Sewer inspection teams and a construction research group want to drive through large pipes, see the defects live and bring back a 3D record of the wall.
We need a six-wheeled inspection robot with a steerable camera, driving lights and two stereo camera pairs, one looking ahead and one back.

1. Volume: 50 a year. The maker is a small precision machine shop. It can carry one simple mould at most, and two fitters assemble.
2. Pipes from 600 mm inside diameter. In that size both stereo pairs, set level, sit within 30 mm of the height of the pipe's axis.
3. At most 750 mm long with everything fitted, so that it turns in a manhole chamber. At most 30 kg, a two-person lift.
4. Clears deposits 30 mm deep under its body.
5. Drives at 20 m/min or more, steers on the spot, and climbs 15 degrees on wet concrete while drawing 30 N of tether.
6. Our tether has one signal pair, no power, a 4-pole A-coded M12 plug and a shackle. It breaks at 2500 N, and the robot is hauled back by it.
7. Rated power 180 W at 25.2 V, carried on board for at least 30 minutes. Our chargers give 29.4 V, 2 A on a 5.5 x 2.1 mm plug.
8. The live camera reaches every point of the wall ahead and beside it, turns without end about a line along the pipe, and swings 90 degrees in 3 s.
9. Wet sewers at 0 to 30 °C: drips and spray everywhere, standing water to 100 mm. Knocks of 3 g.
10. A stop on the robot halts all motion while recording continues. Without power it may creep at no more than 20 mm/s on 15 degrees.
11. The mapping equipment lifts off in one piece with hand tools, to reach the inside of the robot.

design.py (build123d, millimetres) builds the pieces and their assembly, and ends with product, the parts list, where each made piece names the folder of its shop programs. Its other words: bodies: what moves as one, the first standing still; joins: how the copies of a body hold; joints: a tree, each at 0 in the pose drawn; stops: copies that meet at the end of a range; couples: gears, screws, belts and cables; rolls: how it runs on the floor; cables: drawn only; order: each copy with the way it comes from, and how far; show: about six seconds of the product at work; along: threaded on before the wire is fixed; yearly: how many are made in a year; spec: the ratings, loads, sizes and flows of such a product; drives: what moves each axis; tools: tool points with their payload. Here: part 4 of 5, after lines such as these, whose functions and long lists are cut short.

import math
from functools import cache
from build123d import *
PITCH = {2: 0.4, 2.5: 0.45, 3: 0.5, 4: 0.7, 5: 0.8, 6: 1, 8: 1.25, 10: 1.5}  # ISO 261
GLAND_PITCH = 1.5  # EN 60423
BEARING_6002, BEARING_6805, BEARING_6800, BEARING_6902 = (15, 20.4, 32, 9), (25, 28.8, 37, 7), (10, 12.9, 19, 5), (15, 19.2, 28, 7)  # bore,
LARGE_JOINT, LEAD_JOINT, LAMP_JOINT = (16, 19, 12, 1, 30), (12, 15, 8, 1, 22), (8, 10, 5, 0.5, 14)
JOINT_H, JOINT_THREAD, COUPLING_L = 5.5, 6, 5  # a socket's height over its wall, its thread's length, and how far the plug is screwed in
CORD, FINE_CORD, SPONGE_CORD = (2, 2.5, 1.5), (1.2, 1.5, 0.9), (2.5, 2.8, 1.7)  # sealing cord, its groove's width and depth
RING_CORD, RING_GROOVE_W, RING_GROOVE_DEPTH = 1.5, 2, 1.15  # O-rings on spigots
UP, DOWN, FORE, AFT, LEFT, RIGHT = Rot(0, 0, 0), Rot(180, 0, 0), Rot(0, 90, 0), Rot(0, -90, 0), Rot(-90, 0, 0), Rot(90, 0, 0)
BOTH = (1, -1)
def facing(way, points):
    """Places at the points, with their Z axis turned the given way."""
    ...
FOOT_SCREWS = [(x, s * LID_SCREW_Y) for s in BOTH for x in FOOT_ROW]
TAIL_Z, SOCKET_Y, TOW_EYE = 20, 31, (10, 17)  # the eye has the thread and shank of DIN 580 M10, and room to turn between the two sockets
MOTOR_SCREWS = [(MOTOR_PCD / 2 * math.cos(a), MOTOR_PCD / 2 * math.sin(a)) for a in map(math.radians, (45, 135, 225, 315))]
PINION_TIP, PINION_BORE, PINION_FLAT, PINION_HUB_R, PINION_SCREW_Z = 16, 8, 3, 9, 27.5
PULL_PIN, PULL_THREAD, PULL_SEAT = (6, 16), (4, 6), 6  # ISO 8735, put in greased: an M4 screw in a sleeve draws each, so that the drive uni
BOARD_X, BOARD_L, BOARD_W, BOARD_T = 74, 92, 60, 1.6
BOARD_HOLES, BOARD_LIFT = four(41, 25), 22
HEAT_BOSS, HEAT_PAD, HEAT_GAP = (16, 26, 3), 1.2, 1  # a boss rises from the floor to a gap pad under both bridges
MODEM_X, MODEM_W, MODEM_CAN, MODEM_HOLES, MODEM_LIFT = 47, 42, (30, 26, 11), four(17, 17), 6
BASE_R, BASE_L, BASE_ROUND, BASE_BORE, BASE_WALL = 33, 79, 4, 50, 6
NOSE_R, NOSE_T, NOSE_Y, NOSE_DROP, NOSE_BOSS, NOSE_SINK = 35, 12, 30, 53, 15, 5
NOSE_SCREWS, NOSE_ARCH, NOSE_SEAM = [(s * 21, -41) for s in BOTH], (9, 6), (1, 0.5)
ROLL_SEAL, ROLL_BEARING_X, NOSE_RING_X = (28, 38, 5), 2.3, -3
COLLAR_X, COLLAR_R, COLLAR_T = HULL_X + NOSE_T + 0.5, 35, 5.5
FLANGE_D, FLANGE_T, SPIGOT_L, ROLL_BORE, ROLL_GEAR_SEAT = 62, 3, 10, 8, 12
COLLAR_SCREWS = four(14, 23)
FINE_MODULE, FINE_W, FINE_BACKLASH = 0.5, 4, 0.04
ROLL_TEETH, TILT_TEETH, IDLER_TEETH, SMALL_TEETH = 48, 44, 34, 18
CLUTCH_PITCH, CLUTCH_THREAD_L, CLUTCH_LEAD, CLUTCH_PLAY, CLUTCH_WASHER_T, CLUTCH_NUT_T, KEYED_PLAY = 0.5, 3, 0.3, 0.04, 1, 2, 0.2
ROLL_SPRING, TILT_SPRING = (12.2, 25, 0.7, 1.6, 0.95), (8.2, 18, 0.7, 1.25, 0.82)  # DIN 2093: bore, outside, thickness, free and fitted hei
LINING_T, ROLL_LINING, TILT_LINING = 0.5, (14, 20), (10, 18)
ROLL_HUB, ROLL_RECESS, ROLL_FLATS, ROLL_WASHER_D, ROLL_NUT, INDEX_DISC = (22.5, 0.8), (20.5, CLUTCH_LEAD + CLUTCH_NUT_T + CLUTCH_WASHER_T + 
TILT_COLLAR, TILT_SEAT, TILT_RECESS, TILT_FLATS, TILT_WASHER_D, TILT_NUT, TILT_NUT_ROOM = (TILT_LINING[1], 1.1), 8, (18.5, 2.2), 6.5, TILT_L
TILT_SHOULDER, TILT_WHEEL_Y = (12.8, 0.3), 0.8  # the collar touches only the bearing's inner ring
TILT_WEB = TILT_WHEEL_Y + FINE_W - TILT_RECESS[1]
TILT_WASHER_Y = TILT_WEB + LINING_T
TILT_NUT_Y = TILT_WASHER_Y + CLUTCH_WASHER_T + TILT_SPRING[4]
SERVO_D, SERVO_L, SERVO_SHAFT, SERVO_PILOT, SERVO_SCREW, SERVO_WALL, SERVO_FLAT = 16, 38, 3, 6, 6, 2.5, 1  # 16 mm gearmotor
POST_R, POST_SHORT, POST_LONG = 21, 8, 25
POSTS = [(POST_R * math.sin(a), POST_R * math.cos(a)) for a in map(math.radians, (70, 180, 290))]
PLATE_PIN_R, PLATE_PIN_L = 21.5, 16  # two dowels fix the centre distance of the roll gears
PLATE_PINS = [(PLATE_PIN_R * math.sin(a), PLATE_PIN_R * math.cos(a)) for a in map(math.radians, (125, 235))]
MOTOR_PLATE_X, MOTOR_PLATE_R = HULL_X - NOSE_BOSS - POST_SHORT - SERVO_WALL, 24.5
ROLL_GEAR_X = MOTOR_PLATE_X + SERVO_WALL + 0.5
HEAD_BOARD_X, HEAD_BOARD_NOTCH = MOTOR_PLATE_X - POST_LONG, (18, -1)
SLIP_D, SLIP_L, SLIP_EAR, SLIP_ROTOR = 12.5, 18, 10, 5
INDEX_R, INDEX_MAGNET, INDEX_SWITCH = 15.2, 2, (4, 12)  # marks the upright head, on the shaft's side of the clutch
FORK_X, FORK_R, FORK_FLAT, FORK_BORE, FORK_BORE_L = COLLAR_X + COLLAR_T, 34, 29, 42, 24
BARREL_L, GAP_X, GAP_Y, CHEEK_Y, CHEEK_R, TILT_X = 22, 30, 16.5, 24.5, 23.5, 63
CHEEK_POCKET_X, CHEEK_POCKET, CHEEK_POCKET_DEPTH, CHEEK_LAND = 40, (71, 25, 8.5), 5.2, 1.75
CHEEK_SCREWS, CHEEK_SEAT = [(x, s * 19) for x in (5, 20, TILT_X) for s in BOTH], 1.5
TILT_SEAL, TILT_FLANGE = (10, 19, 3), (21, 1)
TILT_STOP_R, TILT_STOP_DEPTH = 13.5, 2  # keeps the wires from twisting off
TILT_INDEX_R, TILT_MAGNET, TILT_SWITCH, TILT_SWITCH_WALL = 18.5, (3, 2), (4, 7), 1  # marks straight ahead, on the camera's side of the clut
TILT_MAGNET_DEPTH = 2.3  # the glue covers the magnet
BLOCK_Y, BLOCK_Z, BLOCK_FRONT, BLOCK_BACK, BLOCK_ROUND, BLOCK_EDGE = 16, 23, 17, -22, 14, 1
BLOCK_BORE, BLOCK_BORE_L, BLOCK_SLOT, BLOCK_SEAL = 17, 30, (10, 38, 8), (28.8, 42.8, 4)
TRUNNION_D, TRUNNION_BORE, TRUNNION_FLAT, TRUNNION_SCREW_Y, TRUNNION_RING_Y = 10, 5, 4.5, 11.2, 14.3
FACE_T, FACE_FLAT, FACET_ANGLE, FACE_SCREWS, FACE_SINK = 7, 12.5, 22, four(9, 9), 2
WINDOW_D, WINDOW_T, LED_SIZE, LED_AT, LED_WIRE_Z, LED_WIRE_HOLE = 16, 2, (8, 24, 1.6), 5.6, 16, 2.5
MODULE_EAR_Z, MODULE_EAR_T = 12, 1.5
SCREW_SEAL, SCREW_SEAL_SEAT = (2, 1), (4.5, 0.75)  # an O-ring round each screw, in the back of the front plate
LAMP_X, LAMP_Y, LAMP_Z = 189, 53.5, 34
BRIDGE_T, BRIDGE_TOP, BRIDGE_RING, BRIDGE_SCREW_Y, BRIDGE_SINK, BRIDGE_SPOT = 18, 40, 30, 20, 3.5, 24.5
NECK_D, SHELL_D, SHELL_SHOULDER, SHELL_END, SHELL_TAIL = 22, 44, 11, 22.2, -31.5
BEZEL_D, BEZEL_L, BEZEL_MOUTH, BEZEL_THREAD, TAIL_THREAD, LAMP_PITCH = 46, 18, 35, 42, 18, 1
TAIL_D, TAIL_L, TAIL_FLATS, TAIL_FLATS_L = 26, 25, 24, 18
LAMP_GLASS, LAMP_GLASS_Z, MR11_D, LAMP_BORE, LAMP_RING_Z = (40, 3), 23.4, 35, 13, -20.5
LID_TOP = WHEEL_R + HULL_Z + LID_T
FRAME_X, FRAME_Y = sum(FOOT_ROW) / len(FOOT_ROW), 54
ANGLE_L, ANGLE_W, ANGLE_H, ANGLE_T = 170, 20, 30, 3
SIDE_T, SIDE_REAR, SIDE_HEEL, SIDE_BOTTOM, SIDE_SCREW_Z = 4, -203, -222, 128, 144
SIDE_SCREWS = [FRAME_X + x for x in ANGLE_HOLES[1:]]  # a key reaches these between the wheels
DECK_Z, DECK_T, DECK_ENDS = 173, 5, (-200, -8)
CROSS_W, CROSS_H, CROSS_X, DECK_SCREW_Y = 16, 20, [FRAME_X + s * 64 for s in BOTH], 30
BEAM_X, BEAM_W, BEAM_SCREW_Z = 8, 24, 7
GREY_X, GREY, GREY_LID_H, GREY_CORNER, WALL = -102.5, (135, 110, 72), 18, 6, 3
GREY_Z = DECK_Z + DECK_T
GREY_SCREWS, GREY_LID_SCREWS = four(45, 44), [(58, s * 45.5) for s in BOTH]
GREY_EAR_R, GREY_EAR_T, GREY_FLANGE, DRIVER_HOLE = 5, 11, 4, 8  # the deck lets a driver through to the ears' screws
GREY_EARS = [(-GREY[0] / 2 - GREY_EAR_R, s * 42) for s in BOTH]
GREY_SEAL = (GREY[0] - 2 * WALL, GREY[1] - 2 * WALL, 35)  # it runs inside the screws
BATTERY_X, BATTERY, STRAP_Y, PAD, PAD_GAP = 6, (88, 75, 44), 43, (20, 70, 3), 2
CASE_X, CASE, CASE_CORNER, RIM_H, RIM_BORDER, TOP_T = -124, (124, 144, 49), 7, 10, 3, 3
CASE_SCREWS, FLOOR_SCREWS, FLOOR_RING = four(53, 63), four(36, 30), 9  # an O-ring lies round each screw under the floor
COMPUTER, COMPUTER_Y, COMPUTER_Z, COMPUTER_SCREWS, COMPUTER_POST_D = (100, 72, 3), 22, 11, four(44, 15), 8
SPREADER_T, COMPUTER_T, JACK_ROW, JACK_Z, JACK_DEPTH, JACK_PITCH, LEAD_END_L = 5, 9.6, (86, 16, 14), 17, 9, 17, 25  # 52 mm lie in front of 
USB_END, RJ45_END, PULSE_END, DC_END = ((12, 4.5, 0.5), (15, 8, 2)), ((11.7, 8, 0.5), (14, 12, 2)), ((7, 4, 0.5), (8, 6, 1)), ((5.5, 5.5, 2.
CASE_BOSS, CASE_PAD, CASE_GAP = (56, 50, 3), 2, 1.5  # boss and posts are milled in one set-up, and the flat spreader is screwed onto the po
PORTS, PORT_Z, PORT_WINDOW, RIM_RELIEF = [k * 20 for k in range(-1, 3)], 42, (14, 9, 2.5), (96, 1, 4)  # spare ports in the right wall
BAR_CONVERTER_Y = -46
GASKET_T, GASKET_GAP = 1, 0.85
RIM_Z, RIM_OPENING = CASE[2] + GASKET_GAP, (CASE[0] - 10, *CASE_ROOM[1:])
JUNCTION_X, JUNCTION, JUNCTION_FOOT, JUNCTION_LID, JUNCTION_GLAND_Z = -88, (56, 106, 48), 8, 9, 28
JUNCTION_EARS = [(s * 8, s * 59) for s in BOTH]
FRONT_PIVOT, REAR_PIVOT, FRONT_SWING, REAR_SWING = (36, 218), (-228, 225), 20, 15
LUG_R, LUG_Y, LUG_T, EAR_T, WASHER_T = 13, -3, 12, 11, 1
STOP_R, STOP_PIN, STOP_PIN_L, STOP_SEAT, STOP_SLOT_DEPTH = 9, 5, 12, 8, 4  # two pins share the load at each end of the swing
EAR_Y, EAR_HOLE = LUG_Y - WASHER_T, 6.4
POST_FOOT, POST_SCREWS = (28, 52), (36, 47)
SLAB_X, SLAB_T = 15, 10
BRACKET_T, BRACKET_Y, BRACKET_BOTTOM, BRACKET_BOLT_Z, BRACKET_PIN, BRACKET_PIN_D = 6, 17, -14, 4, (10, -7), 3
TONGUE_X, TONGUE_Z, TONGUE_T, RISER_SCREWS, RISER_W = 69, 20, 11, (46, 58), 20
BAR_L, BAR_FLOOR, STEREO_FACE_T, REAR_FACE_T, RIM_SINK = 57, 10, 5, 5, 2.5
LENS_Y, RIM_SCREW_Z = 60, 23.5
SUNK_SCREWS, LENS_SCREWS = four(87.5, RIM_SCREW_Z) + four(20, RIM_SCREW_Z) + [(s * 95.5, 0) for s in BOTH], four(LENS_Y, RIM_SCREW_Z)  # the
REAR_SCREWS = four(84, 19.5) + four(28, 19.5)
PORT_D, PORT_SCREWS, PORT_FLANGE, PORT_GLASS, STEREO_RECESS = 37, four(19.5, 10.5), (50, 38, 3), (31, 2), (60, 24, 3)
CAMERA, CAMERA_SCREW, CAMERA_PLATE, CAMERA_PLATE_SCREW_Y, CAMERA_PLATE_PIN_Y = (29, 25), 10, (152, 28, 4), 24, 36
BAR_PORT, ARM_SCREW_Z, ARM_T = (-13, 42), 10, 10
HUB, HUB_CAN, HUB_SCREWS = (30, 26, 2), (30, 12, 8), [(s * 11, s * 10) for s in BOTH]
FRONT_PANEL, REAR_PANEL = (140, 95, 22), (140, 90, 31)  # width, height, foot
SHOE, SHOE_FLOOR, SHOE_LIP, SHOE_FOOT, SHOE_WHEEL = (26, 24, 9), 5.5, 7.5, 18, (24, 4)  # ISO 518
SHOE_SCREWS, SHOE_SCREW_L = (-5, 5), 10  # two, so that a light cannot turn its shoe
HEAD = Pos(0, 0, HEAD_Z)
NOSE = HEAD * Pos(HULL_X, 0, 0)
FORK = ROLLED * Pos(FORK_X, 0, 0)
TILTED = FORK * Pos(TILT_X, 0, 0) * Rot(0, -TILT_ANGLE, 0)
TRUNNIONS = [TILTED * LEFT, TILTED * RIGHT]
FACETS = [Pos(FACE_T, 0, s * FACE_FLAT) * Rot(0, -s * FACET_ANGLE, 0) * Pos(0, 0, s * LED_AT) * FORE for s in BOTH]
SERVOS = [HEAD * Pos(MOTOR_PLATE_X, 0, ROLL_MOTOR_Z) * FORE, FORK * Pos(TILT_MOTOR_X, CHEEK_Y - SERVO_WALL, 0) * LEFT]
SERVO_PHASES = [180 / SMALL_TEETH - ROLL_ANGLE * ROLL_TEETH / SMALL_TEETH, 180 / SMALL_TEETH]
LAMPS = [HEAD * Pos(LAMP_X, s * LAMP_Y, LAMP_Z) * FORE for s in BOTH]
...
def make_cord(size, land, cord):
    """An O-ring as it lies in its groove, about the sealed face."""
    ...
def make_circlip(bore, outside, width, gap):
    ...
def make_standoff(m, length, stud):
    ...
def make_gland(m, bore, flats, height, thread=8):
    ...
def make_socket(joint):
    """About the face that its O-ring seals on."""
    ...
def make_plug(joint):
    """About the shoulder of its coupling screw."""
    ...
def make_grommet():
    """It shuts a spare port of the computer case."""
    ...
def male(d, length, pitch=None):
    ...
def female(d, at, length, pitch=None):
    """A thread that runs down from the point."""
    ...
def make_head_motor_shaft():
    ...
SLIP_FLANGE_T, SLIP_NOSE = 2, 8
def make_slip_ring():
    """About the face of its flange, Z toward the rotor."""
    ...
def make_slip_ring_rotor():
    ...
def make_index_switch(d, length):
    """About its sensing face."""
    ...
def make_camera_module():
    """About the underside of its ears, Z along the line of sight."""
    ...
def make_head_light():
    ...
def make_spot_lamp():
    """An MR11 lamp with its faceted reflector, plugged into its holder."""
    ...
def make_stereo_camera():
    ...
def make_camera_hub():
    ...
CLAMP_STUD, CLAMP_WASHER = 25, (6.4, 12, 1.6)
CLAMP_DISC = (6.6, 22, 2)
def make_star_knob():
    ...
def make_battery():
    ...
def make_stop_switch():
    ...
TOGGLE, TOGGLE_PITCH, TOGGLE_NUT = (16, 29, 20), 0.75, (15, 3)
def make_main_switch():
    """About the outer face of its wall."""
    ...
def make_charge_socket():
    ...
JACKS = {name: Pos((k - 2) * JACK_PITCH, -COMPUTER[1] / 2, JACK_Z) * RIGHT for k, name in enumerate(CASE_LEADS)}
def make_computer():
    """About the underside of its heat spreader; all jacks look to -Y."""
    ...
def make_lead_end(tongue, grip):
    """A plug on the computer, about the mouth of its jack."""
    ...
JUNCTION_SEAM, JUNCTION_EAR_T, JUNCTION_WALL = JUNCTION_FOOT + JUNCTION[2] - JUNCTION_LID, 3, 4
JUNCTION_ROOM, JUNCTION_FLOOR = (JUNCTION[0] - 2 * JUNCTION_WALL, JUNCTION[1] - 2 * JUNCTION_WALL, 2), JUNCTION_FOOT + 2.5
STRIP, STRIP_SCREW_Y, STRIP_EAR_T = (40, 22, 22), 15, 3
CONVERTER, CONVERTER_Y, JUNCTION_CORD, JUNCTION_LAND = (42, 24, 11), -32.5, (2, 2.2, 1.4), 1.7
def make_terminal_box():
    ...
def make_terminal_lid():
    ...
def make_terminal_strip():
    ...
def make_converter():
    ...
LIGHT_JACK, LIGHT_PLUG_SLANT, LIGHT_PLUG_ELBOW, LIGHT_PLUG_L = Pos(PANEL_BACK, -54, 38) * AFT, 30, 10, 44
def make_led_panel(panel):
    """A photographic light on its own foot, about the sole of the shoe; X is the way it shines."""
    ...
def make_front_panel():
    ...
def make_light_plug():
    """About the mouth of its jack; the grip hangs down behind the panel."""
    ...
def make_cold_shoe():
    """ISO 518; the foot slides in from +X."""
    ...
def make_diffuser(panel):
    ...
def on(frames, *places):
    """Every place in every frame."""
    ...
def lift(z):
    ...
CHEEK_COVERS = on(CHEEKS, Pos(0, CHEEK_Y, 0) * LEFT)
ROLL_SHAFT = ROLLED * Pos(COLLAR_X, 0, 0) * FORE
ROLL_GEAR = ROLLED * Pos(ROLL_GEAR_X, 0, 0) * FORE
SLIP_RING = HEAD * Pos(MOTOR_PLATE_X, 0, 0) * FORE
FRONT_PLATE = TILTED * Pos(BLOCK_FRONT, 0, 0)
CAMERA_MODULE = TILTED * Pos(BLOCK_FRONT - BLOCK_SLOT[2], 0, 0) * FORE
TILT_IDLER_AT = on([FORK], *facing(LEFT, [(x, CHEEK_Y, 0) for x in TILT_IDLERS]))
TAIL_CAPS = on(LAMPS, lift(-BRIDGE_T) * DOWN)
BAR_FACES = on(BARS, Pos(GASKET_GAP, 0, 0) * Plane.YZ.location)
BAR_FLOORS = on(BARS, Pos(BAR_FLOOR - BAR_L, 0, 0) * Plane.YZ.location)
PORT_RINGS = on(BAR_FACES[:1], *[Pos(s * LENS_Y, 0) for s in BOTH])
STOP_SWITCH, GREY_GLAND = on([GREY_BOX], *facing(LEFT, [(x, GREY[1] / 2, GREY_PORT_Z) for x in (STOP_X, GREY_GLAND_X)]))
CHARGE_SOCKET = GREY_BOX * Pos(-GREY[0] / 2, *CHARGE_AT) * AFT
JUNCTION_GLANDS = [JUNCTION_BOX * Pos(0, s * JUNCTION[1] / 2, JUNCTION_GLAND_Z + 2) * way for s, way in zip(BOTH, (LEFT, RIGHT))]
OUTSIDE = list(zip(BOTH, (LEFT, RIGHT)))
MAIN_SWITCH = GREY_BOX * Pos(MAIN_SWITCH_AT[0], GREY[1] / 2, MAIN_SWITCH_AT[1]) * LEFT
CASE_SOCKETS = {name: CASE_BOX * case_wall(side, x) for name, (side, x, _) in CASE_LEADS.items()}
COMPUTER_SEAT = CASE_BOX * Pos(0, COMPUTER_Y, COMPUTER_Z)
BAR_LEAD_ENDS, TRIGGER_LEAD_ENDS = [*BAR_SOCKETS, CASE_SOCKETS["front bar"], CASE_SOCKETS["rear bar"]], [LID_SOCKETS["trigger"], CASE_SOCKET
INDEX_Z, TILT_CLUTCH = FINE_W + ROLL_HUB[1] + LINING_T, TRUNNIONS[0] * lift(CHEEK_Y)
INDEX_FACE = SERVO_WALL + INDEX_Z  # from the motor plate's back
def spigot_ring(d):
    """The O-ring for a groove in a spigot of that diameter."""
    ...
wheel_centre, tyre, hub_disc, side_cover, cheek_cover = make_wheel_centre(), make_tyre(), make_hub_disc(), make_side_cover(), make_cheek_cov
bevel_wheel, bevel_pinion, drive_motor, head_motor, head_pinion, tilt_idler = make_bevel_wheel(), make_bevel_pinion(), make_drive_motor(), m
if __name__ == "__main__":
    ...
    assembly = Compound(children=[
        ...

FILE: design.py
        NOSE * Pos(NOSE_RING_X, 0, 0) * FORE * spigot_ring(BASE_BORE),  # Nose seal-1
        *[NOSE * Pos(NOSE_T - NOSE_SINK, y, z) * FORE * make_cap_screw(5, 16) for y, z in NOSE_SCREWS],  # Nose screw
        *[NOSE * Pos(ROLL_BEARING_X - k * BEARING_6805[3], 0, 0) * FORE * make_outer_ring(BEARING_6805) for k in (2, 1)],  # Roll bearing
        *[NOSE * Pos(ROLL_BEARING_X - k * BEARING_6805[3], 0, 0) * FORE * make_inner_ring(BEARING_6805) for k in (2, 1)],  # Roll bearing ring
        NOSE * Pos(ROLL_BEARING_X, 0, 0) * FORE * make_circlip(33, BORE_CLIP[0], 1.5, 6),  # Bore clip-1
        NOSE * Pos(NOSE_T - ROLL_SEAL[2], 0, 0) * FORE * make_lip_seal(*ROLL_SEAL),  # Roll seal-1
        NOSE * Pos(ROLL_BEARING_BACK - 1.2, 0, 0) * FORE * make_circlip(SHAFT_CLIP[0], 28.6, 1.2, 4),  # Shaft clip-1
        ROLL_SHAFT * make_roll_shaft(),  # Roll shaft-1
        ROLL_SHAFT * lift(SPIGOT_L - 2.5) * spigot_ring(FORK_BORE),  # Fork seal-1
        ROLL_SHAFT * make_head_collar(),  # Head collar-1
        *[ROLL_SHAFT * Pos(z, y, 0) * DOWN * make_countersunk_screw(3, 12) for y, z in COLLAR_SCREWS],  # Collar screw
        ROLL_GEAR * make_roll_gear(),  # Roll gear-1
        *[ROLL_GEAR * lift(z - LINING_T) * make_ring(*ROLL_LINING, LINING_T) for z in (ROLL_RECESS[1], INDEX_Z)],  # Roll lining
        ROLL_GEAR * lift(INDEX_Z + INDEX_DISC[1]) * make_disc_spring(ROLL_SPRING),  # Roll spring-1
        ROLL_GEAR * lift(INDEX_Z) * make_index_disc(),  # Index disc-1
        ROLL_GEAR * lift(CLUTCH_LEAD + CLUTCH_NUT_T) * make_roll_washer(),  # Roll washer-1
        ROLL_GEAR * lift(CLUTCH_LEAD) * hexagon(ROLL_NUT, CLUTCH_NUT_T, ROLL_GEAR_SEAT),  # Roll nut-1
        *[HEAD * Pos(MOTOR_PLATE_X, y, z) * FORE * make_dowel(3, PLATE_PIN_L) for y, z in PLATE_PINS],  # Plate pin
        *[NOSE * Pos(-NOSE_BOSS, y, z) * AFT * make_standoff(2.5, POST_SHORT, 5) for y, z in POSTS],  # Short standoff
        HEAD * Pos(MOTOR_PLATE_X, 0, 0) * make_motor_plate(),  # Motor plate-1
        *[HEAD * Pos(MOTOR_PLATE_X, y, z) * AFT * make_standoff(2.5, POST_LONG, 6) for y, z in POSTS],  # Long standoff
        HEAD * Pos(HEAD_BOARD_X, 0, 0) * Plane.YZ.location * Rot(0, 180, 0) * make_head_board(),  # Head board-1
        *[HEAD * Pos(HEAD_BOARD_X - BOARD_T, y, z) * AFT * make_cap_screw(2.5, 6) for y, z in POSTS],  # Head board screw
        SLIP_RING * make_slip_ring(),  # Slip ring-1
        SLIP_RING * make_slip_ring_rotor(),  # Slip ring rotor-1
        ROLL_GEAR * make_ring(SLIP_ROTOR - 0.2, ROLL_BORE + 0.2, 5),  # Rotor sleeve-1
        ROLL_GEAR * Pos(INDEX_R, 0, INDEX_Z) * make_dowel(INDEX_MAGNET, INDEX_DISC[1]),  # Index magnet-1
        SLIP_RING * Pos(INDEX_R, 0, INDEX_FACE) * make_index_switch(*INDEX_SWITCH),  # Index switch-1
        *[SLIP_RING * Pos(0, s * SLIP_EAR, -SLIP_FLANGE_T) * DOWN * make_cap_screw(2, 4) for s in BOTH],  # Slip ring screw
        *[at * head_motor for at in SERVOS],  # Head motor
        *[at * Rot(0, 0, phase) * make_head_motor_shaft() for at, phase in zip(SERVOS, SERVO_PHASES)],  # Head motor shaft
        *[at * make_countersunk_screw(2, 6) for at in on(SERVOS, *[Pos(0, s * SERVO_SCREW, SERVO_WALL) for s in BOTH])],  # Head motor screw
        *[at * lift(SERVO_WALL + 0.5) * Rot(0, 0, phase) * head_pinion for at, phase in zip(SERVOS, SERVO_PHASES)],  # Head pinion
        FORK * make_fork(),  # Fork-1
        *[at * cheek_cover for at in CHEEK_COVERS],  # Cheek cover
        *[at * Pos(CHEEK_POCKET_X, 0, 0) * make_cord(CHEEK_POCKET, CHEEK_LAND, FINE_CORD) for at in CHEEK_COVERS],  # Cheek seal
        *[at * make_cap_screw(2, 6) for at in on(CHEEK_COVERS, *[Pos(x, y, CHEEK_SEAT) for x, y in CHEEK_SCREWS])],  # Cheek screw
        *[at * lift(-5) * make_dowel(3, 10) for at in TILT_IDLER_AT],  # Tilt pin
        FORK * Pos(TILT_X - TILT_STOP_R, -CHEEK_Y, 0) * LEFT * make_dowel(3, 10),  # Tilt stop-1
        *[at * lift(FINE_W + 0.5) * DOWN * Rot(0, 0, k * 180 / IDLER_TEETH) * tilt_idler for at, k in zip(TILT_IDLER_AT, (1, 0))],  # Tilt idler
        FORK * Pos(TILT_X, CHEEK_Y + TILT_WHEEL_Y + FINE_W, 0) * RIGHT * make_tilt_wheel(),  # Tilt wheel-1
        *[TILT_CLUTCH * lift(y) * make_ring(*TILT_LINING, LINING_T) for y in (TILT_COLLAR[1], TILT_WEB)],  # Tilt lining
        TILT_CLUTCH * lift(TILT_WASHER_Y) * make_tilt_washer(),  # Tilt washer-1
        TILT_CLUTCH * lift(TILT_WASHER_Y + CLUTCH_WASHER_T) * make_disc_spring(TILT_SPRING),  # Tilt spring-1
        TILT_CLUTCH * lift(TILT_NUT_Y) * hexagon(TILT_NUT, CLUTCH_NUT_T, TILT_SEAT),  # Tilt nut-1
        TRUNNIONS[0] * lift(BLOCK_WALL) * make_drive_trunnion(),  # Drive trunnion-1
        TRUNNIONS[1] * lift(BLOCK_WALL) * make_cable_trunnion(),  # Cable trunnion-1
        *[at * lift(TRUNNION_RING_Y) * spigot_ring(TRUNNION_D) for at in TRUNNIONS],  # Trunnion seal
        *[at * Pos(TRUNNION_FLAT + 5, 0, TRUNNION_SCREW_Y) * FORE * make_set_screw(2.5, 5) for at in TRUNNIONS],  # Trunnion screw
        *[at * lift(GAP_Y + TILT_SEAL[2]) * DOWN * make_lip_seal(*TILT_SEAL) for at in TRUNNIONS],  # Tilt seal
        *[at * lift(CHEEK_Y - BEARING_6800[3]) * make_outer_ring(BEARING_6800, TILT_FLANGE) for at in TRUNNIONS],  # Tilt bearing
        *[at * lift(CHEEK_Y - BEARING_6800[3]) * make_inner_ring(BEARING_6800) for at in TRUNNIONS],  # Tilt bearing ring
        TRUNNIONS[1] * lift(CHEEK_Y) * make_circlip(TRUNNION_CLIP[0], 12.8, 1, 2),  # Trunnion clip-1
        TILTED * make_camera_block(),  # Camera block-1
        TILTED * Pos(-TILT_INDEX_R, TILT_MAGNET_DEPTH - BLOCK_Y, 0) * RIGHT * make_dowel(*TILT_MAGNET),  # Tilt magnet-1
        FORK * Pos(TILT_X - TILT_INDEX_R, -GAP_Y - TILT_SWITCH_WALL, 0) * LEFT * make_index_switch(*TILT_SWITCH),  # Tilt switch-1
        CAMERA_MODULE * make_camera_module(),  # Camera module-1
        *[CAMERA_MODULE * Pos(s * MODULE_EAR_Z, 0, MODULE_EAR_T) * make_cap_screw(2, 5) for s in BOTH],  # Module screw
        FRONT_PLATE * make_front_plate(),  # Front plate-1
        FRONT_PLATE * FORE * make_cord((BLOCK_SEAL[1], BLOCK_SEAL[0], BLOCK_SEAL[2]), 0, FINE_CORD),  # Block seal-1
        FRONT_PLATE * Pos(FACE_T - WINDOW_T, 0, 0) * FORE * make_ring(0, WINDOW_D, WINDOW_T),  # Window-1
        *[FRONT_PLATE * at * Rot(0, 0, 90) * make_head_light() for at in FACETS],  # Head light
        *[FRONT_PLATE * Pos(0, 0, s * LED_WIRE_Z) * FORE * make_ring(1.9, LED_WIRE_HOLE + 0.1, 3) for s in BOTH],  # Wire sleeve
        *[FRONT_PLATE * Pos(SCREW_SEAL_SEAT[1] / 2, y, z) * FORE * make_o_ring(*SCREW_SEAL) for y, z in FACE_SCREWS],  # Screw seal
        *[FRONT_PLATE * Pos(FACE_T - FACE_SINK, y, z) * FORE * make_cap_screw(2, 10) for y, z in FACE_SCREWS],  # Front plate screw
        HEAD * Pos(LAMP_X, 0, 0) * make_lamp_bridge(),  # Lamp bridge-1
        *[HEAD * Pos(LAMP_X - BRIDGE_T / 2, s * BRIDGE_SCREW_Y, BRIDGE_TOP - BRIDGE_SINK) * make_cap_screw(3, 16) for s in BOTH],  # Bridge screw
        *[at * make_lamp_shell() for at in LAMPS],  # Lamp shell
        *[at * lift(SHELL_SHOULDER) * make_lamp_bezel() for at in LAMPS],  # Lamp bezel
        *[at * make_lamp_tail_cap() for at in TAIL_CAPS],  # Lamp tail cap
        *[at * make_spot_lamp() for at in LAMPS],  # Spot lamp
        *[at * lift(LAMP_GLASS_Z) * make_ring(0, *LAMP_GLASS) for at in LAMPS],  # Lamp glass
        *[at * lift((SHELL_END + LAMP_GLASS_Z) / 2) * make_o_ring(36, RING_CORD) for at in LAMPS],  # Glass seal
        *[at * lift(LAMP_RING_Z) * spigot_ring(NECK_D) for at in LAMPS],  # Tail seal
        *[at * lift(TAIL_L) * make_gland(12, 4.2, 17, 13) for at in TAIL_CAPS],  # Lamp gland
        *[Pos(FRAME_X, s * FRAME_Y, LID_TOP) * Rot(0, 0, 90 + s * 90) * make_foot_angle() for s in BOTH],  # Foot angle
        *[Pos(x, y, LID_TOP + ANGLE_T) * make_button_screw(4, 16) for x, y in FOOT_SCREWS],  # Foot screw
        *[Pos(0, y, SIDE_BOTTOM) * RIGHT * make_side_plate() for y in (FRAME_Y + SIDE_T, -FRAME_Y)],  # Side plate
        *[Pos(x, s * (FRAME_Y + SIDE_T), SIDE_SCREW_Z) * way * make_button_screw(4, 10) for s, way in OUTSIDE for x in SIDE_SCREWS],  # Side screw
        *[Pos(x, s * (FRAME_Y - ANGLE_T), SIDE_SCREW_Z) * way * DOWN * make_clinch_nut() for s, way in OUTSIDE for x in SIDE_SCREWS],  # Side nut
        *[Pos(x, 0, CROSS_Z) * make_cross_bar() for x in CROSS_X],  # Cross bar

        Pos(BEAM_X, 0, FRONT_PIVOT[1]) * make_stereo_beam(),  # Stereo beam-1
        *[Pos(x, s * (FRAME_Y + SIDE_T), z) * way * make_button_screw(4, 12) for s, way in OUTSIDE for x, z in FRAME_SCREWS],  # Frame screw
        Pos(DECK_X, 0, DECK_Z) * make_deck(),  # Deck-1
        *[Pos(x, y, GREY_Z) * make_countersunk_screw(4, 12) for x, y in DECK_SCREWS],  # Deck screw
        FRONT_HINGE * make_stereo_lug(),  # Stereo lug-1
        *[Pos(BEAM_X - BEAM_W / 2 + 5, LUG_MIDDLE, FRONT_PIVOT[1] + s * BEAM_SCREW_Z) * AFT * make_cap_screw(4, 25) for s in BOTH],  # Lug screw
        REAR_HINGE * make_rear_post(),  # Rear post-1
        *[Pos(REAR_PIVOT[0] + x, LUG_MIDDLE, DECK_Z) * DOWN * make_cap_screw(5, 12) for x in POST_SCREWS],  # Post screw
        *[at * lift(-LUG_Y) * make_friction_washer() for at in CLAMPS],  # Friction washer
        *[at * make_dowel(STOP_PIN, STOP_PIN_L) for at in on(CLAMPS, *[Pos(s * STOP_R, 0, -LUG_Y - STOP_SEAT) for s in BOTH])],  # Stop pin
        CLAMPS[0] * lift(EAR_T - EAR_Y) * make_ring(*CLAMP_DISC),  # Clamp disc-1
        CLAMPS[1] * lift(EAR_T - EAR_Y) * make_ring(*CLAMP_WASHER),  # Clamp washer-1
        CLAMPS[0] * lift(EAR_T - EAR_Y + CLAMP_DISC[2]) * make_cap_screw(6, CLAMP_STUD),  # Clamp screw-1
        CLAMPS[1] * lift(EAR_T - EAR_Y + CLAMP_WASHER[2]) * make_star_knob(),  # Star knob-1
        FRONT_HINGE * make_tilt_block(),  # Tilt block-1
        FRONT_HINGE * make_stereo_bracket(),  # Stereo bracket-1
        FRONT_HINGE * Pos(SLAB_X + SLAB_T - 6, *BRACKET_PIN) * FORE * make_dowel(BRACKET_PIN_D, 10),  # Bracket pin-1
        FRONT_HINGE * Pos(SLAB_X + SLAB_T + BRACKET_T, 0, BRACKET_BOLT_Z) * FORE * make_ring(*CLAMP_WASHER),  # Bracket washer-1
        FRONT_HINGE * Pos(SLAB_X + SLAB_T + BRACKET_T + CLAMP_WASHER[2], 0, BRACKET_BOLT_Z) * FORE * make_hex_bolt(),  # Bracket bolt-1
        *[FRONT_HINGE * Pos(x, 0, TONGUE_Z) * DOWN * make_cap_screw(4, 25) for x in RISER_SCREWS],  # Riser screw
        REAR_HINGE * make_rear_arm(),  # Rear arm-1
        *[REAR_HINGE * Pos(ARM_X + ARM_T / 2, EAR_Y - EAR_T / 2, ARM_Z + s * ARM_SCREW_Z) * FORE * make_cap_screw(4, 10) for s in BOTH],  # Arm screw
        BARS[0] * make_stereo_housing(),  # Stereo housing-1
        BARS[1] * make_rear_housing(),  # Rear housing-1
        BAR_FACES[0] * make_stereo_face(),  # Stereo face-1
        BAR_FACES[1] * make_rear_face(),  # Rear face-1
        BAR_FACES[0] * lift(-(GASKET_T + GASKET_GAP) / 2) * make_stereo_gasket(),  # Stereo gasket-1
        BAR_FACES[1] * lift(-(GASKET_T + GASKET_GAP) / 2) * make_rear_gasket(),  # Rear gasket-1
        *[BAR_FACES[0] * Pos(u, v, STEREO_FACE_T - RIM_SINK) * make_cap_screw(2.5, 8) for u, v in SUNK_SCREWS],  # Stereo face screw
        *[BAR_FACES[0] * Pos(u, v, STEREO_FACE_T) * make_cap_screw(2.5, 10) for u, v in LENS_SCREWS],  # Lens screw
        *[BAR_FACES[1] * Pos(u, v, REAR_FACE_T - RIM_SINK) * make_cap_screw(2.5, 8) for u, v in REAR_SCREWS],  # Rear face screw
        *[at * make_port_ring() for at in PORT_RINGS],  # Port ring
        *[at * make_cap_screw(2, 6) for at in on(PORT_RINGS, *facing(DOWN, [(u, v, -PORT_FLANGE[2]) for u, v in PORT_SCREWS]))],  # Port screw
        *[at * make_ring(0, *PORT_GLASS) for at in on(PORT_RINGS, lift(-PORT_FLANGE[2])) + on(BAR_FACES[1:], *[Pos(s * LENS_Y, 0, REAR_FACE_T - PORT_GLASS[1]) for s in BOTH])],  # Port glass
        *[at * make_camera_carrier() for at in BAR_FLOORS],  # Camera carrier
        *[at * make_dowel(3, 10) for at in on(BAR_FLOORS, *[Pos(s * CAMERA_PLATE_PIN_Y, 0, -6) for s in BOTH])],  # Carrier pin
        *[at * make_cap_screw(3, 10) for at in on(BAR_FLOORS, *[Pos(s * CAMERA_PLATE_SCREW_Y, 0, CAMERA_PLATE[2]) for s in BOTH])],  # Camera carrier screw
        *[at * make_stereo_camera() for at in on(BAR_FLOORS, *[Pos(s * LENS_Y, 0, CAMERA_PLATE[2]) for s in BOTH])],  # Stereo camera
        *[at * make_countersunk_screw(2.5, 8) for at in on(BAR_FLOORS, *facing(DOWN, [(u, v, 0) for u, v in CAMERA_SCREWS]))],  # Camera screw
        *[at * lift(CAMERA_PLATE[2]) * make_camera_hub() for at in BAR_FLOORS],  # Camera hub
        *[at * make_cap_screw(2.5, 5) for at in on(BAR_FLOORS, *[Pos(u, v, CAMERA_PLATE[2] + BOARD_T) for u, v in HUB_SCREWS])],  # Hub screw
        *[at * make_socket(LEAD_JOINT) for at in BAR_LEAD_ENDS],  # Bar socket
        *[at * lift(JOINT_H) * make_plug(LEAD_JOINT) for at in BAR_LEAD_ENDS],  # Bar plug
        *[at * make_cold_shoe() for at in PANELS],  # Cold shoe
        *[at * make_countersunk_screw(3, SHOE_SCREW_L) for at in on(PANELS, *[Pos(x, 0, SHOE_FLOOR) for x in SHOE_SCREWS])],  # Shoe screw
        PANELS[0] * make_front_panel(),  # Front panel-1
        PANELS[0] * LIGHT_JACK * make_light_plug(),  # Light plug-1
        PANELS[0] * make_diffuser(FRONT_PANEL),  # Front diffuser-1
        PANELS[1] * make_led_panel(REAR_PANEL),  # Rear panel-1
        PANELS[1] * make_diffuser(REAR_PANEL),  # Rear diffuser-1
        GREY_BOX * make_battery_box(),  # Battery box-1
        *[GREY_BOX * Pos(x, y, -DECK_T) * DOWN * make_button_screw(3, 10) for x, y in GREY_SCREWS],  # Box screw
        *[GREY_BOX * at * make_insert() for at in [Pos(x, y, GREY[2]) for x, y in GREY_LID_SCREWS] + [Pos(x, y, STRAP_Z) for x, y in STRAP_SCREWS] + [Pos(x, y) * DOWN for x, y in GREY_SCREWS]],  # Box insert
        GREY_BOX * Pos(BATTERY_X, 0, WALL) * make_battery(),  # Battery-1
        GREY_BOX * Pos(BATTERY_X, 0, STRAP_Z) * pocket((*PAD[:2], 2), PAD[2]),  # Battery pad-1
        GREY_BOX * Pos(BATTERY_X, 0, STRAP_Z) * Rot(0, 0, 90) * make_battery_strap(),  # Battery strap-1
        *[GREY_BOX * Pos(x, y, STRAP_Z + STRAP_T) * make_cap_screw(3, 8) for x, y in STRAP_SCREWS],  # Strap screw
        MAIN_SWITCH * make_main_switch(),  # Main switch-1
        MAIN_SWITCH * hexagon(*TOGGLE_NUT, 12),  # Switch nut-1
        STOP_SWITCH * make_stop_switch(),  # Stop switch-1
        GREY_GLAND * make_gland(16, 10, 19, 25),  # Box gland-1
        *[at * lift(-WALL - 4) * hexagon(19, 4, 16) for at in (STOP_SWITCH, GREY_GLAND)],  # Panel nut
        CHARGE_SOCKET * make_charge_socket(),  # Charge socket-1
        CHARGE_SOCKET * lift(-WALL - 4) * hexagon(13, 4, 8),  # Socket nut-1
        GREY_BOX * lift(GREY[2]) * make_cord(GREY_SEAL, 0, SPONGE_CORD),  # Box seal-1
        GREY_BOX * lift(GREY[2]) * make_battery_lid(),  # Battery lid-1
        *[GREY_BOX * Pos(x, y, GREY[2] + GREY_LID_H - LID_SINK) * make_cap_screw(3, 12) for x, y in GREY_LID_SCREWS],  # Battery lid screw
        *[GREY_BOX * Pos(x, y, GREY[2] - GREY_EAR_T) * DOWN * make_cap_screw(3, 16) for x, y in GREY_EARS],  # Ear screw
        *[GREY_BOX * at * make_insert() for at in [Pos(x, y, GREY[2] + GREY_LID_H) for x, y in CASE_BOLTS] + [Pos(x, y, GREY[2]) * DOWN for x, y in GREY_EARS]],  # Lid insert
        CASE_BOX * make_computer_case(),  # Computer case-1
        *[CASE_BOX * Pos(x, y, CORD[2] / 2) * make_o_ring(FLOOR_RING - CORD[0], CORD[0]) for x, y in FLOOR_SCREWS],  # Floor seal
        *[CASE_BOX * Pos(x, y, WALL) * make_cap_screw(3, 8) for x, y in FLOOR_SCREWS],  # Floor screw
        CASE_SOCKETS["Ethernet"] * make_socket(LARGE_JOINT),  # Payload socket-2
        CASE_SOCKETS["Ethernet"] * lift(JOINT_H) * make_plug(LARGE_JOINT),  # Payload plug-2
        CASE_SOCKETS["supply"] * make_socket(LEAD_JOINT),  # Supply socket-1
        CASE_SOCKETS["supply"] * lift(JOINT_H) * make_plug(LEAD_JOINT),  # Supply plug-1
        CASE_BOX * Pos(0, BAR_CONVERTER_Y, WALL) * make_converter(),  # Bar converter-1
        COMPUTER_SEAT * make_computer(),  # Computer-1
        *[COMPUTER_SEAT * Pos(x, y, COMPUTER_T) * make_cap_screw(3, 16) for x, y in COMPUTER_SCREWS],  # Computer screw
        COMPUTER_SEAT * lift((CASE_PAD - CASE_GAP) / 2) * pocket(CASE_BOSS, CASE_PAD),  # Computer pad-1
        *[COMPUTER_SEAT * JACKS[name] * make_lead_end(*USB_END) for name in ("front bar", "rear bar")],  # USB plug
        COMPUTER_SEAT * JACKS["Ethernet"] * make_lead_end(*RJ45_END),  # Ethernet plug-1
        COMPUTER_SEAT * JACKS["trigger"] * make_lead_end(*PULSE_END),  # Pulse plug-1
        COMPUTER_SEAT * JACKS["supply"] * make_lead_end(*DC_END),  # DC plug-1
        *[CASE_BOX * Pos(x, -CASE[1] / 2, PORT_Z) * RIGHT * make_grommet() for x in PORTS],  # Port blank
        CASE_BOX * lift(RIM_Z - (GASKET_T + GASKET_GAP) / 2) * make_case_gasket(),  # Case gasket-1
        CASE_BOX * lift(RIM_Z) * make_case_rim(),  # Case rim-1
        CASE_BOX * lift(RIM_Z + RIM_H - TOP_T) * make_case_top(),  # Case top-1
        *[CASE_BOX * Pos(x, y, RIM_Z + RIM_H) * make_button_screw(3, 16) for x, y in CASE_SCREWS],  # Case screw
        JUNCTION_BOX * make_terminal_box(),  # Terminal box-1
        JUNCTION_BOX * lift(JUNCTION_SEAM) * make_terminal_lid(),  # Terminal lid-1
        JUNCTION_BOX * lift(JUNCTION_SEAM) * make_cord(JUNCTION_ROOM, JUNCTION_LAND, JUNCTION_CORD),  # Terminal seal-1
        JUNCTION_BOX * Pos(0, CONVERTER_Y, JUNCTION_FLOOR) * make_converter(),  # Light converter-1
        JUNCTION_BOX * lift(JUNCTION_FLOOR) * make_terminal_strip(),  # Terminal strip-1
        *[JUNCTION_BOX * Pos(0, s * STRIP_SCREW_Y, JUNCTION_FLOOR + STRIP_EAR_T) * make_cap_screw(3, 10) for s in BOTH],  # Strip screw
        *[JUNCTION_BOX * Pos(x, y, JUNCTION_FOOT + JUNCTION_EAR_T) * make_button_screw(3, 16) for x, y in JUNCTION_EARS],  # Terminal box screw
        *[at * make_gland(20, 12, 22, 22) for at in JUNCTION_GLANDS],  # Terminal gland
    ])


def copies(name, first, last=None):
    return [f"{name}-{k}" for k in range(first, (last or first) + 1)]


def share(name, k, each):
    """The k-th set of copies, counted from 0."""
    return copies(name, k * each + 1, (k + 1) * each)


def way(frame, *vector):
    """A direction of a frame, in the product."""
    return [round(v, 6) for v in (frame * Pos(*vector)).position - frame.position]


def spot(frame, *point):
    return [round(v, 3) for v in (frame * Pos(*point)).position]


def put(names, direction=None, travel=40, **more):
    return {"put": [names] if isinstance(names, str) else names, **({"from": list(direction), "travel": travel} if direction else {}), **more}


def group(name, *steps):
    return {"group": name, "steps": list(steps)}


def made(name, material, finish, **more):
    return {name: {"folder": name.lower().replace(" ", "_"), "material": material, "finish": finish, **more}}


def thread(is_male, d, pitch, start, end):
    return {"male": is_male, "d": d, "pitch": pitch, "from": [0, 0, start], "to": [0, 0, end]}


def standoff(m, length, stud):
    return {"bought": f"hexagon standoff M{m} x {length}, male and female", "material": "brass", "finish": "brass", "threads": [male(m, stud), female(m, (0, 0, length), min(length - 0.8, 7))]}


def rubber(name):
    return {"bought": name, "material": "rubber NBR", "finish": "black rubber"}


def clip(name):
    return {"bought": name, "material": "spring steel", "finish": "blackened steel", "flexible": True}


def gland(name, m, length, pitch=GLAND_PITCH, finish="black plastic"):
    return {"bought": name, "material": "PA6", "finish": finish, "threads": [male(m, length, pitch)]}


def socket(name, joint, pitch=GLAND_PITCH):
    m, _, coupling, fine, _ = joint
    return {"bought": f"IP68 panel socket M{coupling} with M{m} thread, O-ring and leads, {name}", "material": "brass", "finish": "nickel",
            "threads": [male(m, JOINT_THREAD, pitch), female(coupling, (0, 0, JOINT_H), COUPLING_L + 1, fine)]}


def lead_plug(name, joint):
    return {"bought": f"IP68 keyed plug M{joint[2]}, {name}", "material": "PA6", "finish": "black plastic", "threads": [male(joint[2], COUPLING_L, joint[3])]}


def clutch_nut(d, flats):
    return {"bought": f"thin nut M{d}x{CLUTCH_PITCH}, {flats} across the flats", "material": "steel", "finish": "nickel", "threads": [female(d, (0, 0, CLUTCH_NUT_T), CLUTCH_NUT_T, CLUTCH_PITCH)]}


def gap_pad(size, thickness):
    return {"bought": f"self-adhesive thermal gap pad {size[0]} x {size[1]} x {thickness}, 6 W/mK", "material": "silicone", "finish": "grey rubber"}


ALU, SHEET, STAINLESS, GEAR_STEEL, BRASS = "aluminium 6061-T6", "aluminium 5052-H32", "stainless steel 303", "case-hardening steel 16MnCr5", "brass C360"
STRIP_STEEL = "stainless steel 304"
RED, BLUE, BLACK, DARK = (f"{colour} anodised aluminium" for colour in ("#9c1420", "#1c2470", "#141416", "#35302e"))
DRIVE_MOTOR = "DC motor 24 V 60 W, 32 mm, with 51:1 gearhead and 500 ppr encoder"
HEAD_MOTOR = "DC motor 12 V 2 W, 16 mm, with 370:1 gearhead and magnetic encoder"
SLIP, TERMINALS = "slip ring capsule 12.5 mm, 12 circuits of 2 A", "IP55 ABS terminal box 56 x 106 x 48 with snap-on lid"
FRONT_LIGHT, REAR_LIGHT = "LED video light 140 x 95, 7.4 to 8.4 V 8 W, with shoe foot and clamp wheel", "LED video light 140 x 90, 7.4 to 8.4 V 7 W, with shoe foot and clamp wheel"
TILT_BEARING = "flanged ball bearing F6800 10x19x5"
# Each circuit has its own pattern of contacts, so no plug enters another circuit's socket; contacts and keys are left off
CODINGS = {
    "Power": ("2 poles, L-coded, 63 V 16 A", LARGE_JOINT), "Payload": ("4 poles, D-coded, Ethernet", LARGE_JOINT),
    "Stop": ("3 poles, A-coded, 60 V 3 A", LEAD_JOINT), "Supply": ("4 poles, A-coded, 30 V 3 A", LEAD_JOINT), "Trigger": ("5 poles, B-coded, 30 V 3 A", LEAD_JOINT),
    **dict.fromkeys(("Lid", "Head"), ("6 poles, A-coded, 30 V 3 A", LEAD_JOINT)), "Bar": ("8 poles, A-coded, shielded, 30 V 1.5 A", LEAD_JOINT)}

PIECES = {
    **made("Hull", ALU, RED), **made("Lid", ALU, RED), **made("Side cover", ALU, BLUE), **made("Bumper", "stainless spring steel 301", "polished stainless steel"),
    **made("Stub axle", STAINLESS, "stainless steel"), **made("Drive axle", STAINLESS, "stainless steel"), **made("Bearing carrier", ALU, BLACK),
    **made("Axle gear", GEAR_STEEL, "steel"), **made("Idler gear", GEAR_STEEL, "steel"), **made("Pinion shaft", "alloy steel 42CrMo4", "steel"),
    **made("Motor bulkhead", ALU, "aluminium"), **made("Motor flange", ALU, "aluminium"), **made("Gear guard", "PA12", "#77777a plastic"),
    **made("Main board", "FR4", "green plastic"), **made("Head board", "FR4", "green plastic"),
    **made("Wheel centre", ALU, BLACK), **made("Tyre", "rubber NR", "black rubber"), **made("Hub disc", STAINLESS, "stainless steel"),
    **made("Head base", ALU, RED), **made("Head cradle", ALU, BLACK), **made("Nose plate", ALU, BLACK), **made("Head collar", ALU, RED),
    **made("Roll shaft", STAINLESS, "stainless steel", threads=[thread(True, ROLL_GEAR_SEAT, CLUTCH_PITCH, ROLL_GEAR_X - COLLAR_X, ROLL_GEAR_X - COLLAR_X + CLUTCH_THREAD_L)]),
    **made("Index disc", STRIP_STEEL, "stainless steel"), **made("Roll washer", STRIP_STEEL, "stainless steel"), **made("Tilt washer", STRIP_STEEL, "stainless steel"),
    **made("Roll gear", BRASS, "brass"), **made("Tilt wheel", BRASS, "brass"), **made("Tilt idler", BRASS, "brass"), **made("Head pinion", BRASS, "brass"),
    **made("Motor plate", SHEET, "aluminium"), **made("Fork", ALU, RED), **made("Cheek cover", ALU, RED), **made("Camera block", ALU, RED), **made("Front plate", ALU, BLACK),
    **made("Drive trunnion", STAINLESS, "stainless steel", threads=[thread(True, TILT_SEAT, CLUTCH_PITCH, TRUNNION_END - CLUTCH_THREAD_L, TRUNNION_END)]),
    **made("Cable trunnion", STAINLESS, "stainless steel"), **made("Lamp bridge", ALU, BLUE),
    **made("Lamp shell", ALU, BLUE, threads=[thread(True, BEZEL_THREAD, LAMP_PITCH, SHELL_SHOULDER + 2, SHELL_END), thread(True, TAIL_THREAD, LAMP_PITCH, NECK_END - 2, SHELL_TAIL)]),
    **made("Lamp bezel", ALU, "aluminium", threads=[thread(False, BEZEL_THREAD, LAMP_PITCH, 0, BEZEL_LIP - 3.5)]),
    **made("Lamp tail cap", ALU, BLUE, threads=[thread(False, TAIL_THREAD, LAMP_PITCH, TAIL_MOUTH, TAIL_THREAD_L)]),
    **made("Foot angle", "aluminium 6063-T6", BLACK), **made("Side plate", SHEET, BLACK), **made("Cross bar", ALU, BLACK), **made("Deck", SHEET, BLACK),
    **made("Stereo beam", ALU, BLACK), **made("Stereo lug", ALU, BLACK), **made("Rear post", ALU, BLACK), **made("Rear arm", ALU, BLACK), **made("Tilt block", ALU, BLACK),
    **made("Stereo bracket", ALU, DARK), **made("Friction washer", "phenolic laminate", "#3a2a1c plastic"),
    **made("Stereo housing", ALU, DARK), **made("Rear housing", ALU, DARK), **made("Stereo face", ALU, "#75655c anodised aluminium"), **made("Rear face", ALU, DARK),
    **made("Stereo gasket", "silicone", "#8a2a22 rubber"), **made("Rear gasket", "silicone", "#8a2a22 rubber"), **made("Port ring", ALU, RED), **made("Camera carrier", SHEET, BLACK),
    **made("Battery box", "PA12", "#77777a plastic"), **made("Battery lid", "PA12", "#77777a plastic"), **made("Battery strap", SHEET, "aluminium"),
    **made("Computer case", ALU, BLACK), **made("Case rim", ALU, "aluminium"), **made("Case top", SHEET, BLACK), **made("Case gasket", "silicone", "black rubber"),
    **{name: {"bought": size, "finish": "stainless steel"} for size, names in {
        "ISO4762 M2x4": ["Slip ring screw"], "ISO4762 M2x5": ["Module screw"], "ISO4762 M2x6": ["Cheek screw", "Port screw"], "ISO4762 M2x10": ["Front plate screw"],
        "ISO4762 M2.5x5": ["Hub screw"], "ISO4762 M2.5x6": ["Head board screw"], "ISO4762 M2.5x10": ["Lens screw"],
        "ISO4762 M3x6": ["Board screw", "Modem screw"], "ISO4762 M3x8": ["Strap screw", "Guard screw", "Floor screw"], "ISO4762 M3x10": ["Camera carrier screw", "Strip screw"],
        "ISO4762 M3x12": ["Battery lid screw"], "ISO4762 M3x16": ["Bridge screw", "Ear screw", "Computer screw"], "ISO4762 M3x30": ["Flange screw"], "ISO4762 M4x10": ["Arm screw"],
        "ISO4762 M4x12": ["Carrier screw", "Bulkhead screw"], "ISO4762 M4x16": ["Cover screw", "Cradle screw"], "ISO4762 M4x25": ["Base screw", "Lug screw", "Riser screw"], "ISO4762 M5x12": ["Post screw"],
        "ISO4762 M5x16": ["Nose screw"], "ISO4762 M6x25": ["Clamp screw"], "ISO7380 M3x16": ["Case screw", "Terminal box screw"], "ISO7380 M3x10": ["Box screw"], "ISO7380 M4x12": ["Lid screw"],
        "ISO7380 M4x16": ["Foot screw"], "ISO7380 M8x16": ["Wheel screw"], "ISO10642 M2x6": ["Head motor screw"], "ISO10642 M2.5x8": ["Camera screw"], "ISO10642 M3x12": ["Collar screw"],
        "ISO10642 M3x10": ["Motor screw", "Shoe screw"], "ISO10642 M4x12": ["Deck screw"], "ISO4026 M2.5x5": ["Trunnion screw"], "ISO4026 M4x4": ["Bumper screw"], "ISO4026 M4x6": ["Pinion screw"],
        "ISO4017 M6x16": ["Bracket bolt"], "CLINCH M4": ["Side nut"], "ISO7089 M6": ["Clamp washer", "Bracket washer"], "ISO2338 5x12": ["Cover pin"],
        "ISO2338 3x16": ["Plate pin"], "ISO2338 3x10": ["Tilt pin", "Tilt stop", "Bracket pin", "Carrier pin", "Flange pin"]}.items() for name in names},
    **{name: {"bought": size, "finish": "blackened steel"} for size, names in {
        "ISO4762 M2.5x8": ["Stereo face screw", "Rear face screw"], "ISO7380 M4x12": ["Frame screw"], "ISO7380 M4x10": ["Side screw"]}.items() for name in names},
    **{name: {"bought": "INSERT M3x6"} for name in ("Box insert", "Lid insert")},
    "Axle bearing": {"bought": "BEARING 6002"}, "Axle bearing ring": {"bought": "BEARING 6002"}, "Roll bearing": {"bought": "BEARING 6805"}, "Roll bearing ring": {"bought": "BEARING 6805"},
    "Tilt bearing": {"bought": TILT_BEARING, "material": "steel", "finish": "steel"}, "Tilt bearing ring": {"bought": TILT_BEARING, "material": "steel", "finish": "steel"},
    "Pinion bearing": {"bought": "BEARING 6902"}, "Pinion bearing ring": {"bought": "BEARING 6902"},
    "Idler bearing": {"bought": "drawn-cup needle bearing HK1010", "material": "steel", "finish": "steel", "grams": 4},
    "Idler pin": {"bought": "hardened dowel pin ISO 8734 10x22", "material": "bearing steel 100Cr6", "finish": "steel"},
    "Shim": {"bought": "shim washer DIN 988 15x21x1", "material": "steel", "finish": "steel"}, "Pinion shim": {"bought": "shim washer DIN 988 20x28x1", "material": "steel", "finish": "steel"},
    "Roll spring": clip("disc spring DIN 2093 25x12.2x0.7"), "Tilt spring": clip("disc spring DIN 2093 18x8.2x0.7"), "Roll nut": clutch_nut(ROLL_GEAR_SEAT, ROLL_NUT), "Tilt nut": clutch_nut(TILT_SEAT, TILT_NUT),
    "Bevel clip": clip("circlip DIN 471 12x1"), "Bridge pad": gap_pad(HEAT_BOSS, HEAT_PAD), "Computer pad": gap_pad(CASE_BOSS, CASE_PAD),
    "Stop pin": {"bought": "hardened dowel pin ISO 8734 5x12", "material": "stainless steel 420", "finish": "stainless steel"},
    "Bulkhead pin": {"bought": "hardened pull dowel ISO 8735 6x16 with M4 thread and air flat", "material": "stainless steel 420", "finish": "stainless steel",
                     "threads": [female(PULL_THREAD[0], (0, 0, PULL_PIN[1]), PULL_THREAD[1])]},
    "Bore clip": clip("circlip DIN 472 37x1.5"), "Shaft clip": clip("circlip DIN 471 25x1.2"), "Trunnion clip": clip("circlip DIN 471 10x1"),
    "Lid seal": rubber("O-ring 244x2 NBR"), "Cover seal": rubber("O-ring 266x2 NBR"), "Cheek seal": rubber("O-ring 59x1.2 NBR"), "Block seal": rubber("O-ring 42x1.2 NBR"),
    "Box seal": {"bought": "ring of silicone sponge cord 127x2.5", "material": "foam", "finish": "black rubber"},
    "Battery pad": {"bought": "self-adhesive foam strip 20 x 3, 70 long", "material": "foam", "finish": "black rubber"}, "Screw seal": {"bought": "ORING 2x1"},
    "Terminal seal": {"bought": "ring of silicone sponge cord 93x2", "material": "foam", "finish": "white rubber"},
    "Port blank": rubber("blind grommet 14 x 9"), "Floor seal": {"bought": "ORING 7x2"},
    "Carrier seal": {"bought": "ORING 44x2"}, "Nose seal": {"bought": "ORING 47.4x1.5"}, "Fork seal": {"bought": "ORING 39.4x1.5"}, "Trunnion seal": {"bought": "ORING 7.4x1.5"},
    "Glass seal": {"bought": "ORING 36x1.5"}, "Tail seal": {"bought": "ORING 19.4x1.5"},
    "Axle seal": rubber("shaft lip seal 15x26x7 NBR"), "Roll seal": rubber("shaft lip seal 28x38x5 NBR"), "Tilt seal": rubber("shaft lip seal 10x19x3 NBR"),
    **{f"{name} socket": socket(coding, joint) for name, (coding, joint) in CODINGS.items()}, **{f"{name} plug": lead_plug(coding, joint) for name, (coding, joint) in CODINGS.items()},
    "Tether socket": socket("4 poles, A-coded, for the tether's pair", LARGE_JOINT),
    **{f"{name} plug": {"bought": f"{kind}, moulded on its lead", "material": "PVC", "finish": "black plastic"} for name, kind in (
        ("USB", "USB type A plug"), ("Ethernet", "RJ45 plug"), ("Pulse", "keyed two-way signal plug"), ("DC", "DC plug 5.5 x 2.1"), ("Light", "angled DC plug 5.5 x 2.1"))},
    "Lamp socket": socket("2 poles, 60 V 1 A", LAMP_JOINT, PITCH[8]), "Lamp plug": lead_plug("2 poles, 60 V 1 A", LAMP_JOINT),
    "Box gland": gland("cable gland M16 IP68 with four-hole insert", 16, 8), "Lamp gland": gland("low cable gland M12 IP68", 12, 8),
    "Terminal gland": gland("cable gland M20 with multi-hole insert", 20, 8, finish="#b9b6aa plastic"),
    "Panel nut": {"bought": "panel lock nut M16x1.5", "material": "brass", "finish": "nickel", "threads": [female(16, (0, 0, 4), 4, GLAND_PITCH)]},
    "Modem standoff": standoff(3, MODEM_LIFT, 6), "Board standoff": standoff(3, BOARD_LIFT, 6), "Short standoff": standoff(2.5, POST_SHORT, 5), "Long standoff": standoff(2.5, POST_LONG, 6),
    "Bevel wheel": {"bought": "bevel gear m1.5 z30, hardened, hexagon bore 12", "material": "steel C45", "finish": "blackened steel"},
    "Bevel pinion": {"bought": "bevel pinion m1.5 z15, hardened, bore 8 with flat", "material": "steel C45", "finish": "blackened steel",
                     "threads": [{"male": False, "d": 4, "pitch": PITCH[4], "from": [0, PINION_HUB_R, PINION_SCREW_Z], "to": [0, PINION_FLAT, PINION_SCREW_Z]}]},
    "Drive motor": {"bought": DRIVE_MOTOR, "material": "steel", "finish": "black paint", "grams": 480, "threads": [female(3, (u, v, 7), 7) for u, v in MOTOR_SCREWS]},

    "Drive motor shaft": {"bought": DRIVE_MOTOR, "material": "steel", "finish": "steel", "grams": 12},
    "Head motor": {"bought": HEAD_MOTOR, "material": "steel", "finish": "steel", "grams": 38, "threads": [female(2, (0, s * SERVO_SCREW, 0), 4.5) for s in BOTH]},
    "Head motor shaft": {"bought": HEAD_MOTOR, "material": "steel", "finish": "steel", "grams": 0.6},
    "Slip ring": {"bought": SLIP, "material": "ABS", "finish": "black plastic", "grams": 6}, "Slip ring rotor": {"bought": SLIP, "material": "ABS", "finish": "black plastic", "grams": 2},
    "Rotor sleeve": {"bought": "silicone sleeve 5x8, 5 long", "material": "silicone", "finish": "white rubber"},
    "Wire sleeve": {"bought": "silicone sleeve 2x2.5, 3 long", "material": "silicone", "finish": "white rubber"},
    "Index magnet": {"bought": "MAGNET 2x1.5"}, "Tilt magnet": {"bought": "MAGNET 3x2"},
    **{name: {"bought": f"Hall switch {d} x {length}, 5 V, open collector", "material": "stainless steel", "finish": "stainless steel", "grams": 1}
       for name, (d, length) in (("Index switch", INDEX_SWITCH), ("Tilt switch", TILT_SWITCH))},
    **{name: {"bought": f"wet-running clutch lining {bore} x {outside} x {LINING_T}, carbon cloth in phenolic resin", "material": "phenolic laminate", "finish": "black plastic"}
       for name, (bore, outside) in (("Roll lining", ROLL_LINING), ("Tilt lining", TILT_LINING))},
    "Camera module": {"bought": "HD camera module 12 V 1.5 W with lens and LED driver", "material": "ABS", "finish": "black plastic", "grams": 8},
    "Window": {"bought": "sapphire window 16 x 2", "material": "glass", "finish": "clear"}, "Lamp glass": {"bought": "toughened glass disc 40 x 3", "material": "glass", "finish": "clear"},
    "Port glass": {"bought": "coated optical window 31 x 2", "material": "glass", "finish": "clear"},
    "Head light": {"bought": "potted LED bar 24 x 8, 3 V 0.3 W", "material": "PC", "finish": "#a59f78 plastic", "grams": 1},
    "Spot lamp": {"bought": "MR11 LED lamp 12 V 3 W with GU4 holder", "material": "glass", "finish": "chrome", "grams": 26},
    "Stereo camera": {"bought": "global-shutter USB camera 29 x 29, 5 V 1.5 W, with trigger input and lens", "material": "aluminium", "finish": "black paint", "grams": 60,
                      "threads": [female(2.5, (s * CAMERA_SCREW, s * CAMERA_SCREW, 6), 6) for s in BOTH]},
    "Camera hub": {"bought": "self-powered two-port USB hub board, 5 V inlet, 0.5 A a port, with trigger fan-out", "material": "FR4", "finish": "green plastic", "grams": 6},
    "Modem": {"bought": "two-wire line modem 9 to 36 V 3 W with Ethernet port, RS-485 gateway, video encoder and pressure and tilt sensors", "material": "FR4", "finish": "green plastic", "grams": 30},
    "Fill valve": {"bought": "tank valve M8 with O-ring and cap", "material": "brass", "finish": "nickel", "threads": [male(8, 8)]},
    "Tow eye": {"bought": "eye bolt DIN 580 M10", "material": "stainless steel", "finish": "stainless steel", "threads": [male(*TOW_EYE)]},
    "Clamp disc": {"bought": "washer DIN 440 6.6x22x2", "material": "brass", "finish": "brass"},
    "Star knob": {"bought": "star knob 50 with M6x25 steel stud", "material": "PA6", "finish": "black plastic", "grams": 45, "threads": [male(6, CLAMP_STUD)]},
    "Front panel": {"bought": FRONT_LIGHT, "material": "ABS", "finish": "#222228 plastic", "grams": 215},
    "Rear panel": {"bought": REAR_LIGHT, "material": "ABS", "finish": "#222228 plastic", "grams": 175},
    "Cold shoe": {"bought": "cold shoe ISO 518 with two countersunk holes", "material": "aluminium", "finish": "black paint"},
    "Light converter": {"bought": "potted step-down converter, 12 to 36 V in, 8 V 3 A out", "material": "aluminium", "finish": "black paint", "grams": 25},
    "Bar converter": {"bought": "potted step-down converter, 12 to 36 V in, two outputs of 5.2 V, each limited to 1.2 A", "material": "aluminium", "finish": "black paint", "grams": 25},
    "Front diffuser": {"bought": FRONT_LIGHT, "material": "PC", "finish": "white plastic", "grams": 30}, "Rear diffuser": {"bought": REAR_LIGHT, "material": "PC", "finish": "white plastic", "grams": 28},
    "Battery": {"bought": "lithium-ion battery 7S1P 21700, 25.2 V 5 Ah, with protection board, thermistor, 15 A fuse and a charge lead with its own 3 A fuse", "material": "ABS", "finish": "blue plastic", "grams": 560},
    "Charge socket": {"bought": "sealed DC socket 5.5 x 2.1 with cap, 30 V 3 A", "material": "brass", "finish": "nickel", "threads": [male(8, 8, 1)]}, "Socket nut": {"bought": "ISO4035 M8x1"},
    "Stop switch": {"bought": "latching mushroom stop switch 16 mm with gasket, 1 NC, 30 V 1 A", "material": "PA6", "finish": "red plastic", "grams": 18, "threads": [male(16, 12, GLAND_PITCH)]},
    "Main switch": {"bought": "toggle switch IP67 with lever seal and panel seal, 12 mm bush, 30 V DC 20 A", "material": "PA6", "finish": "black plastic", "grams": 25, "threads": [thread(True, 12, TOGGLE_PITCH, 6, -WALL)]},
    "Switch nut": {"bought": "panel nut M12x0.75", "material": "brass", "finish": "nickel", "threads": [female(12, (0, 0, TOGGLE_NUT[1]), TOGGLE_NUT[1], TOGGLE_PITCH)]},
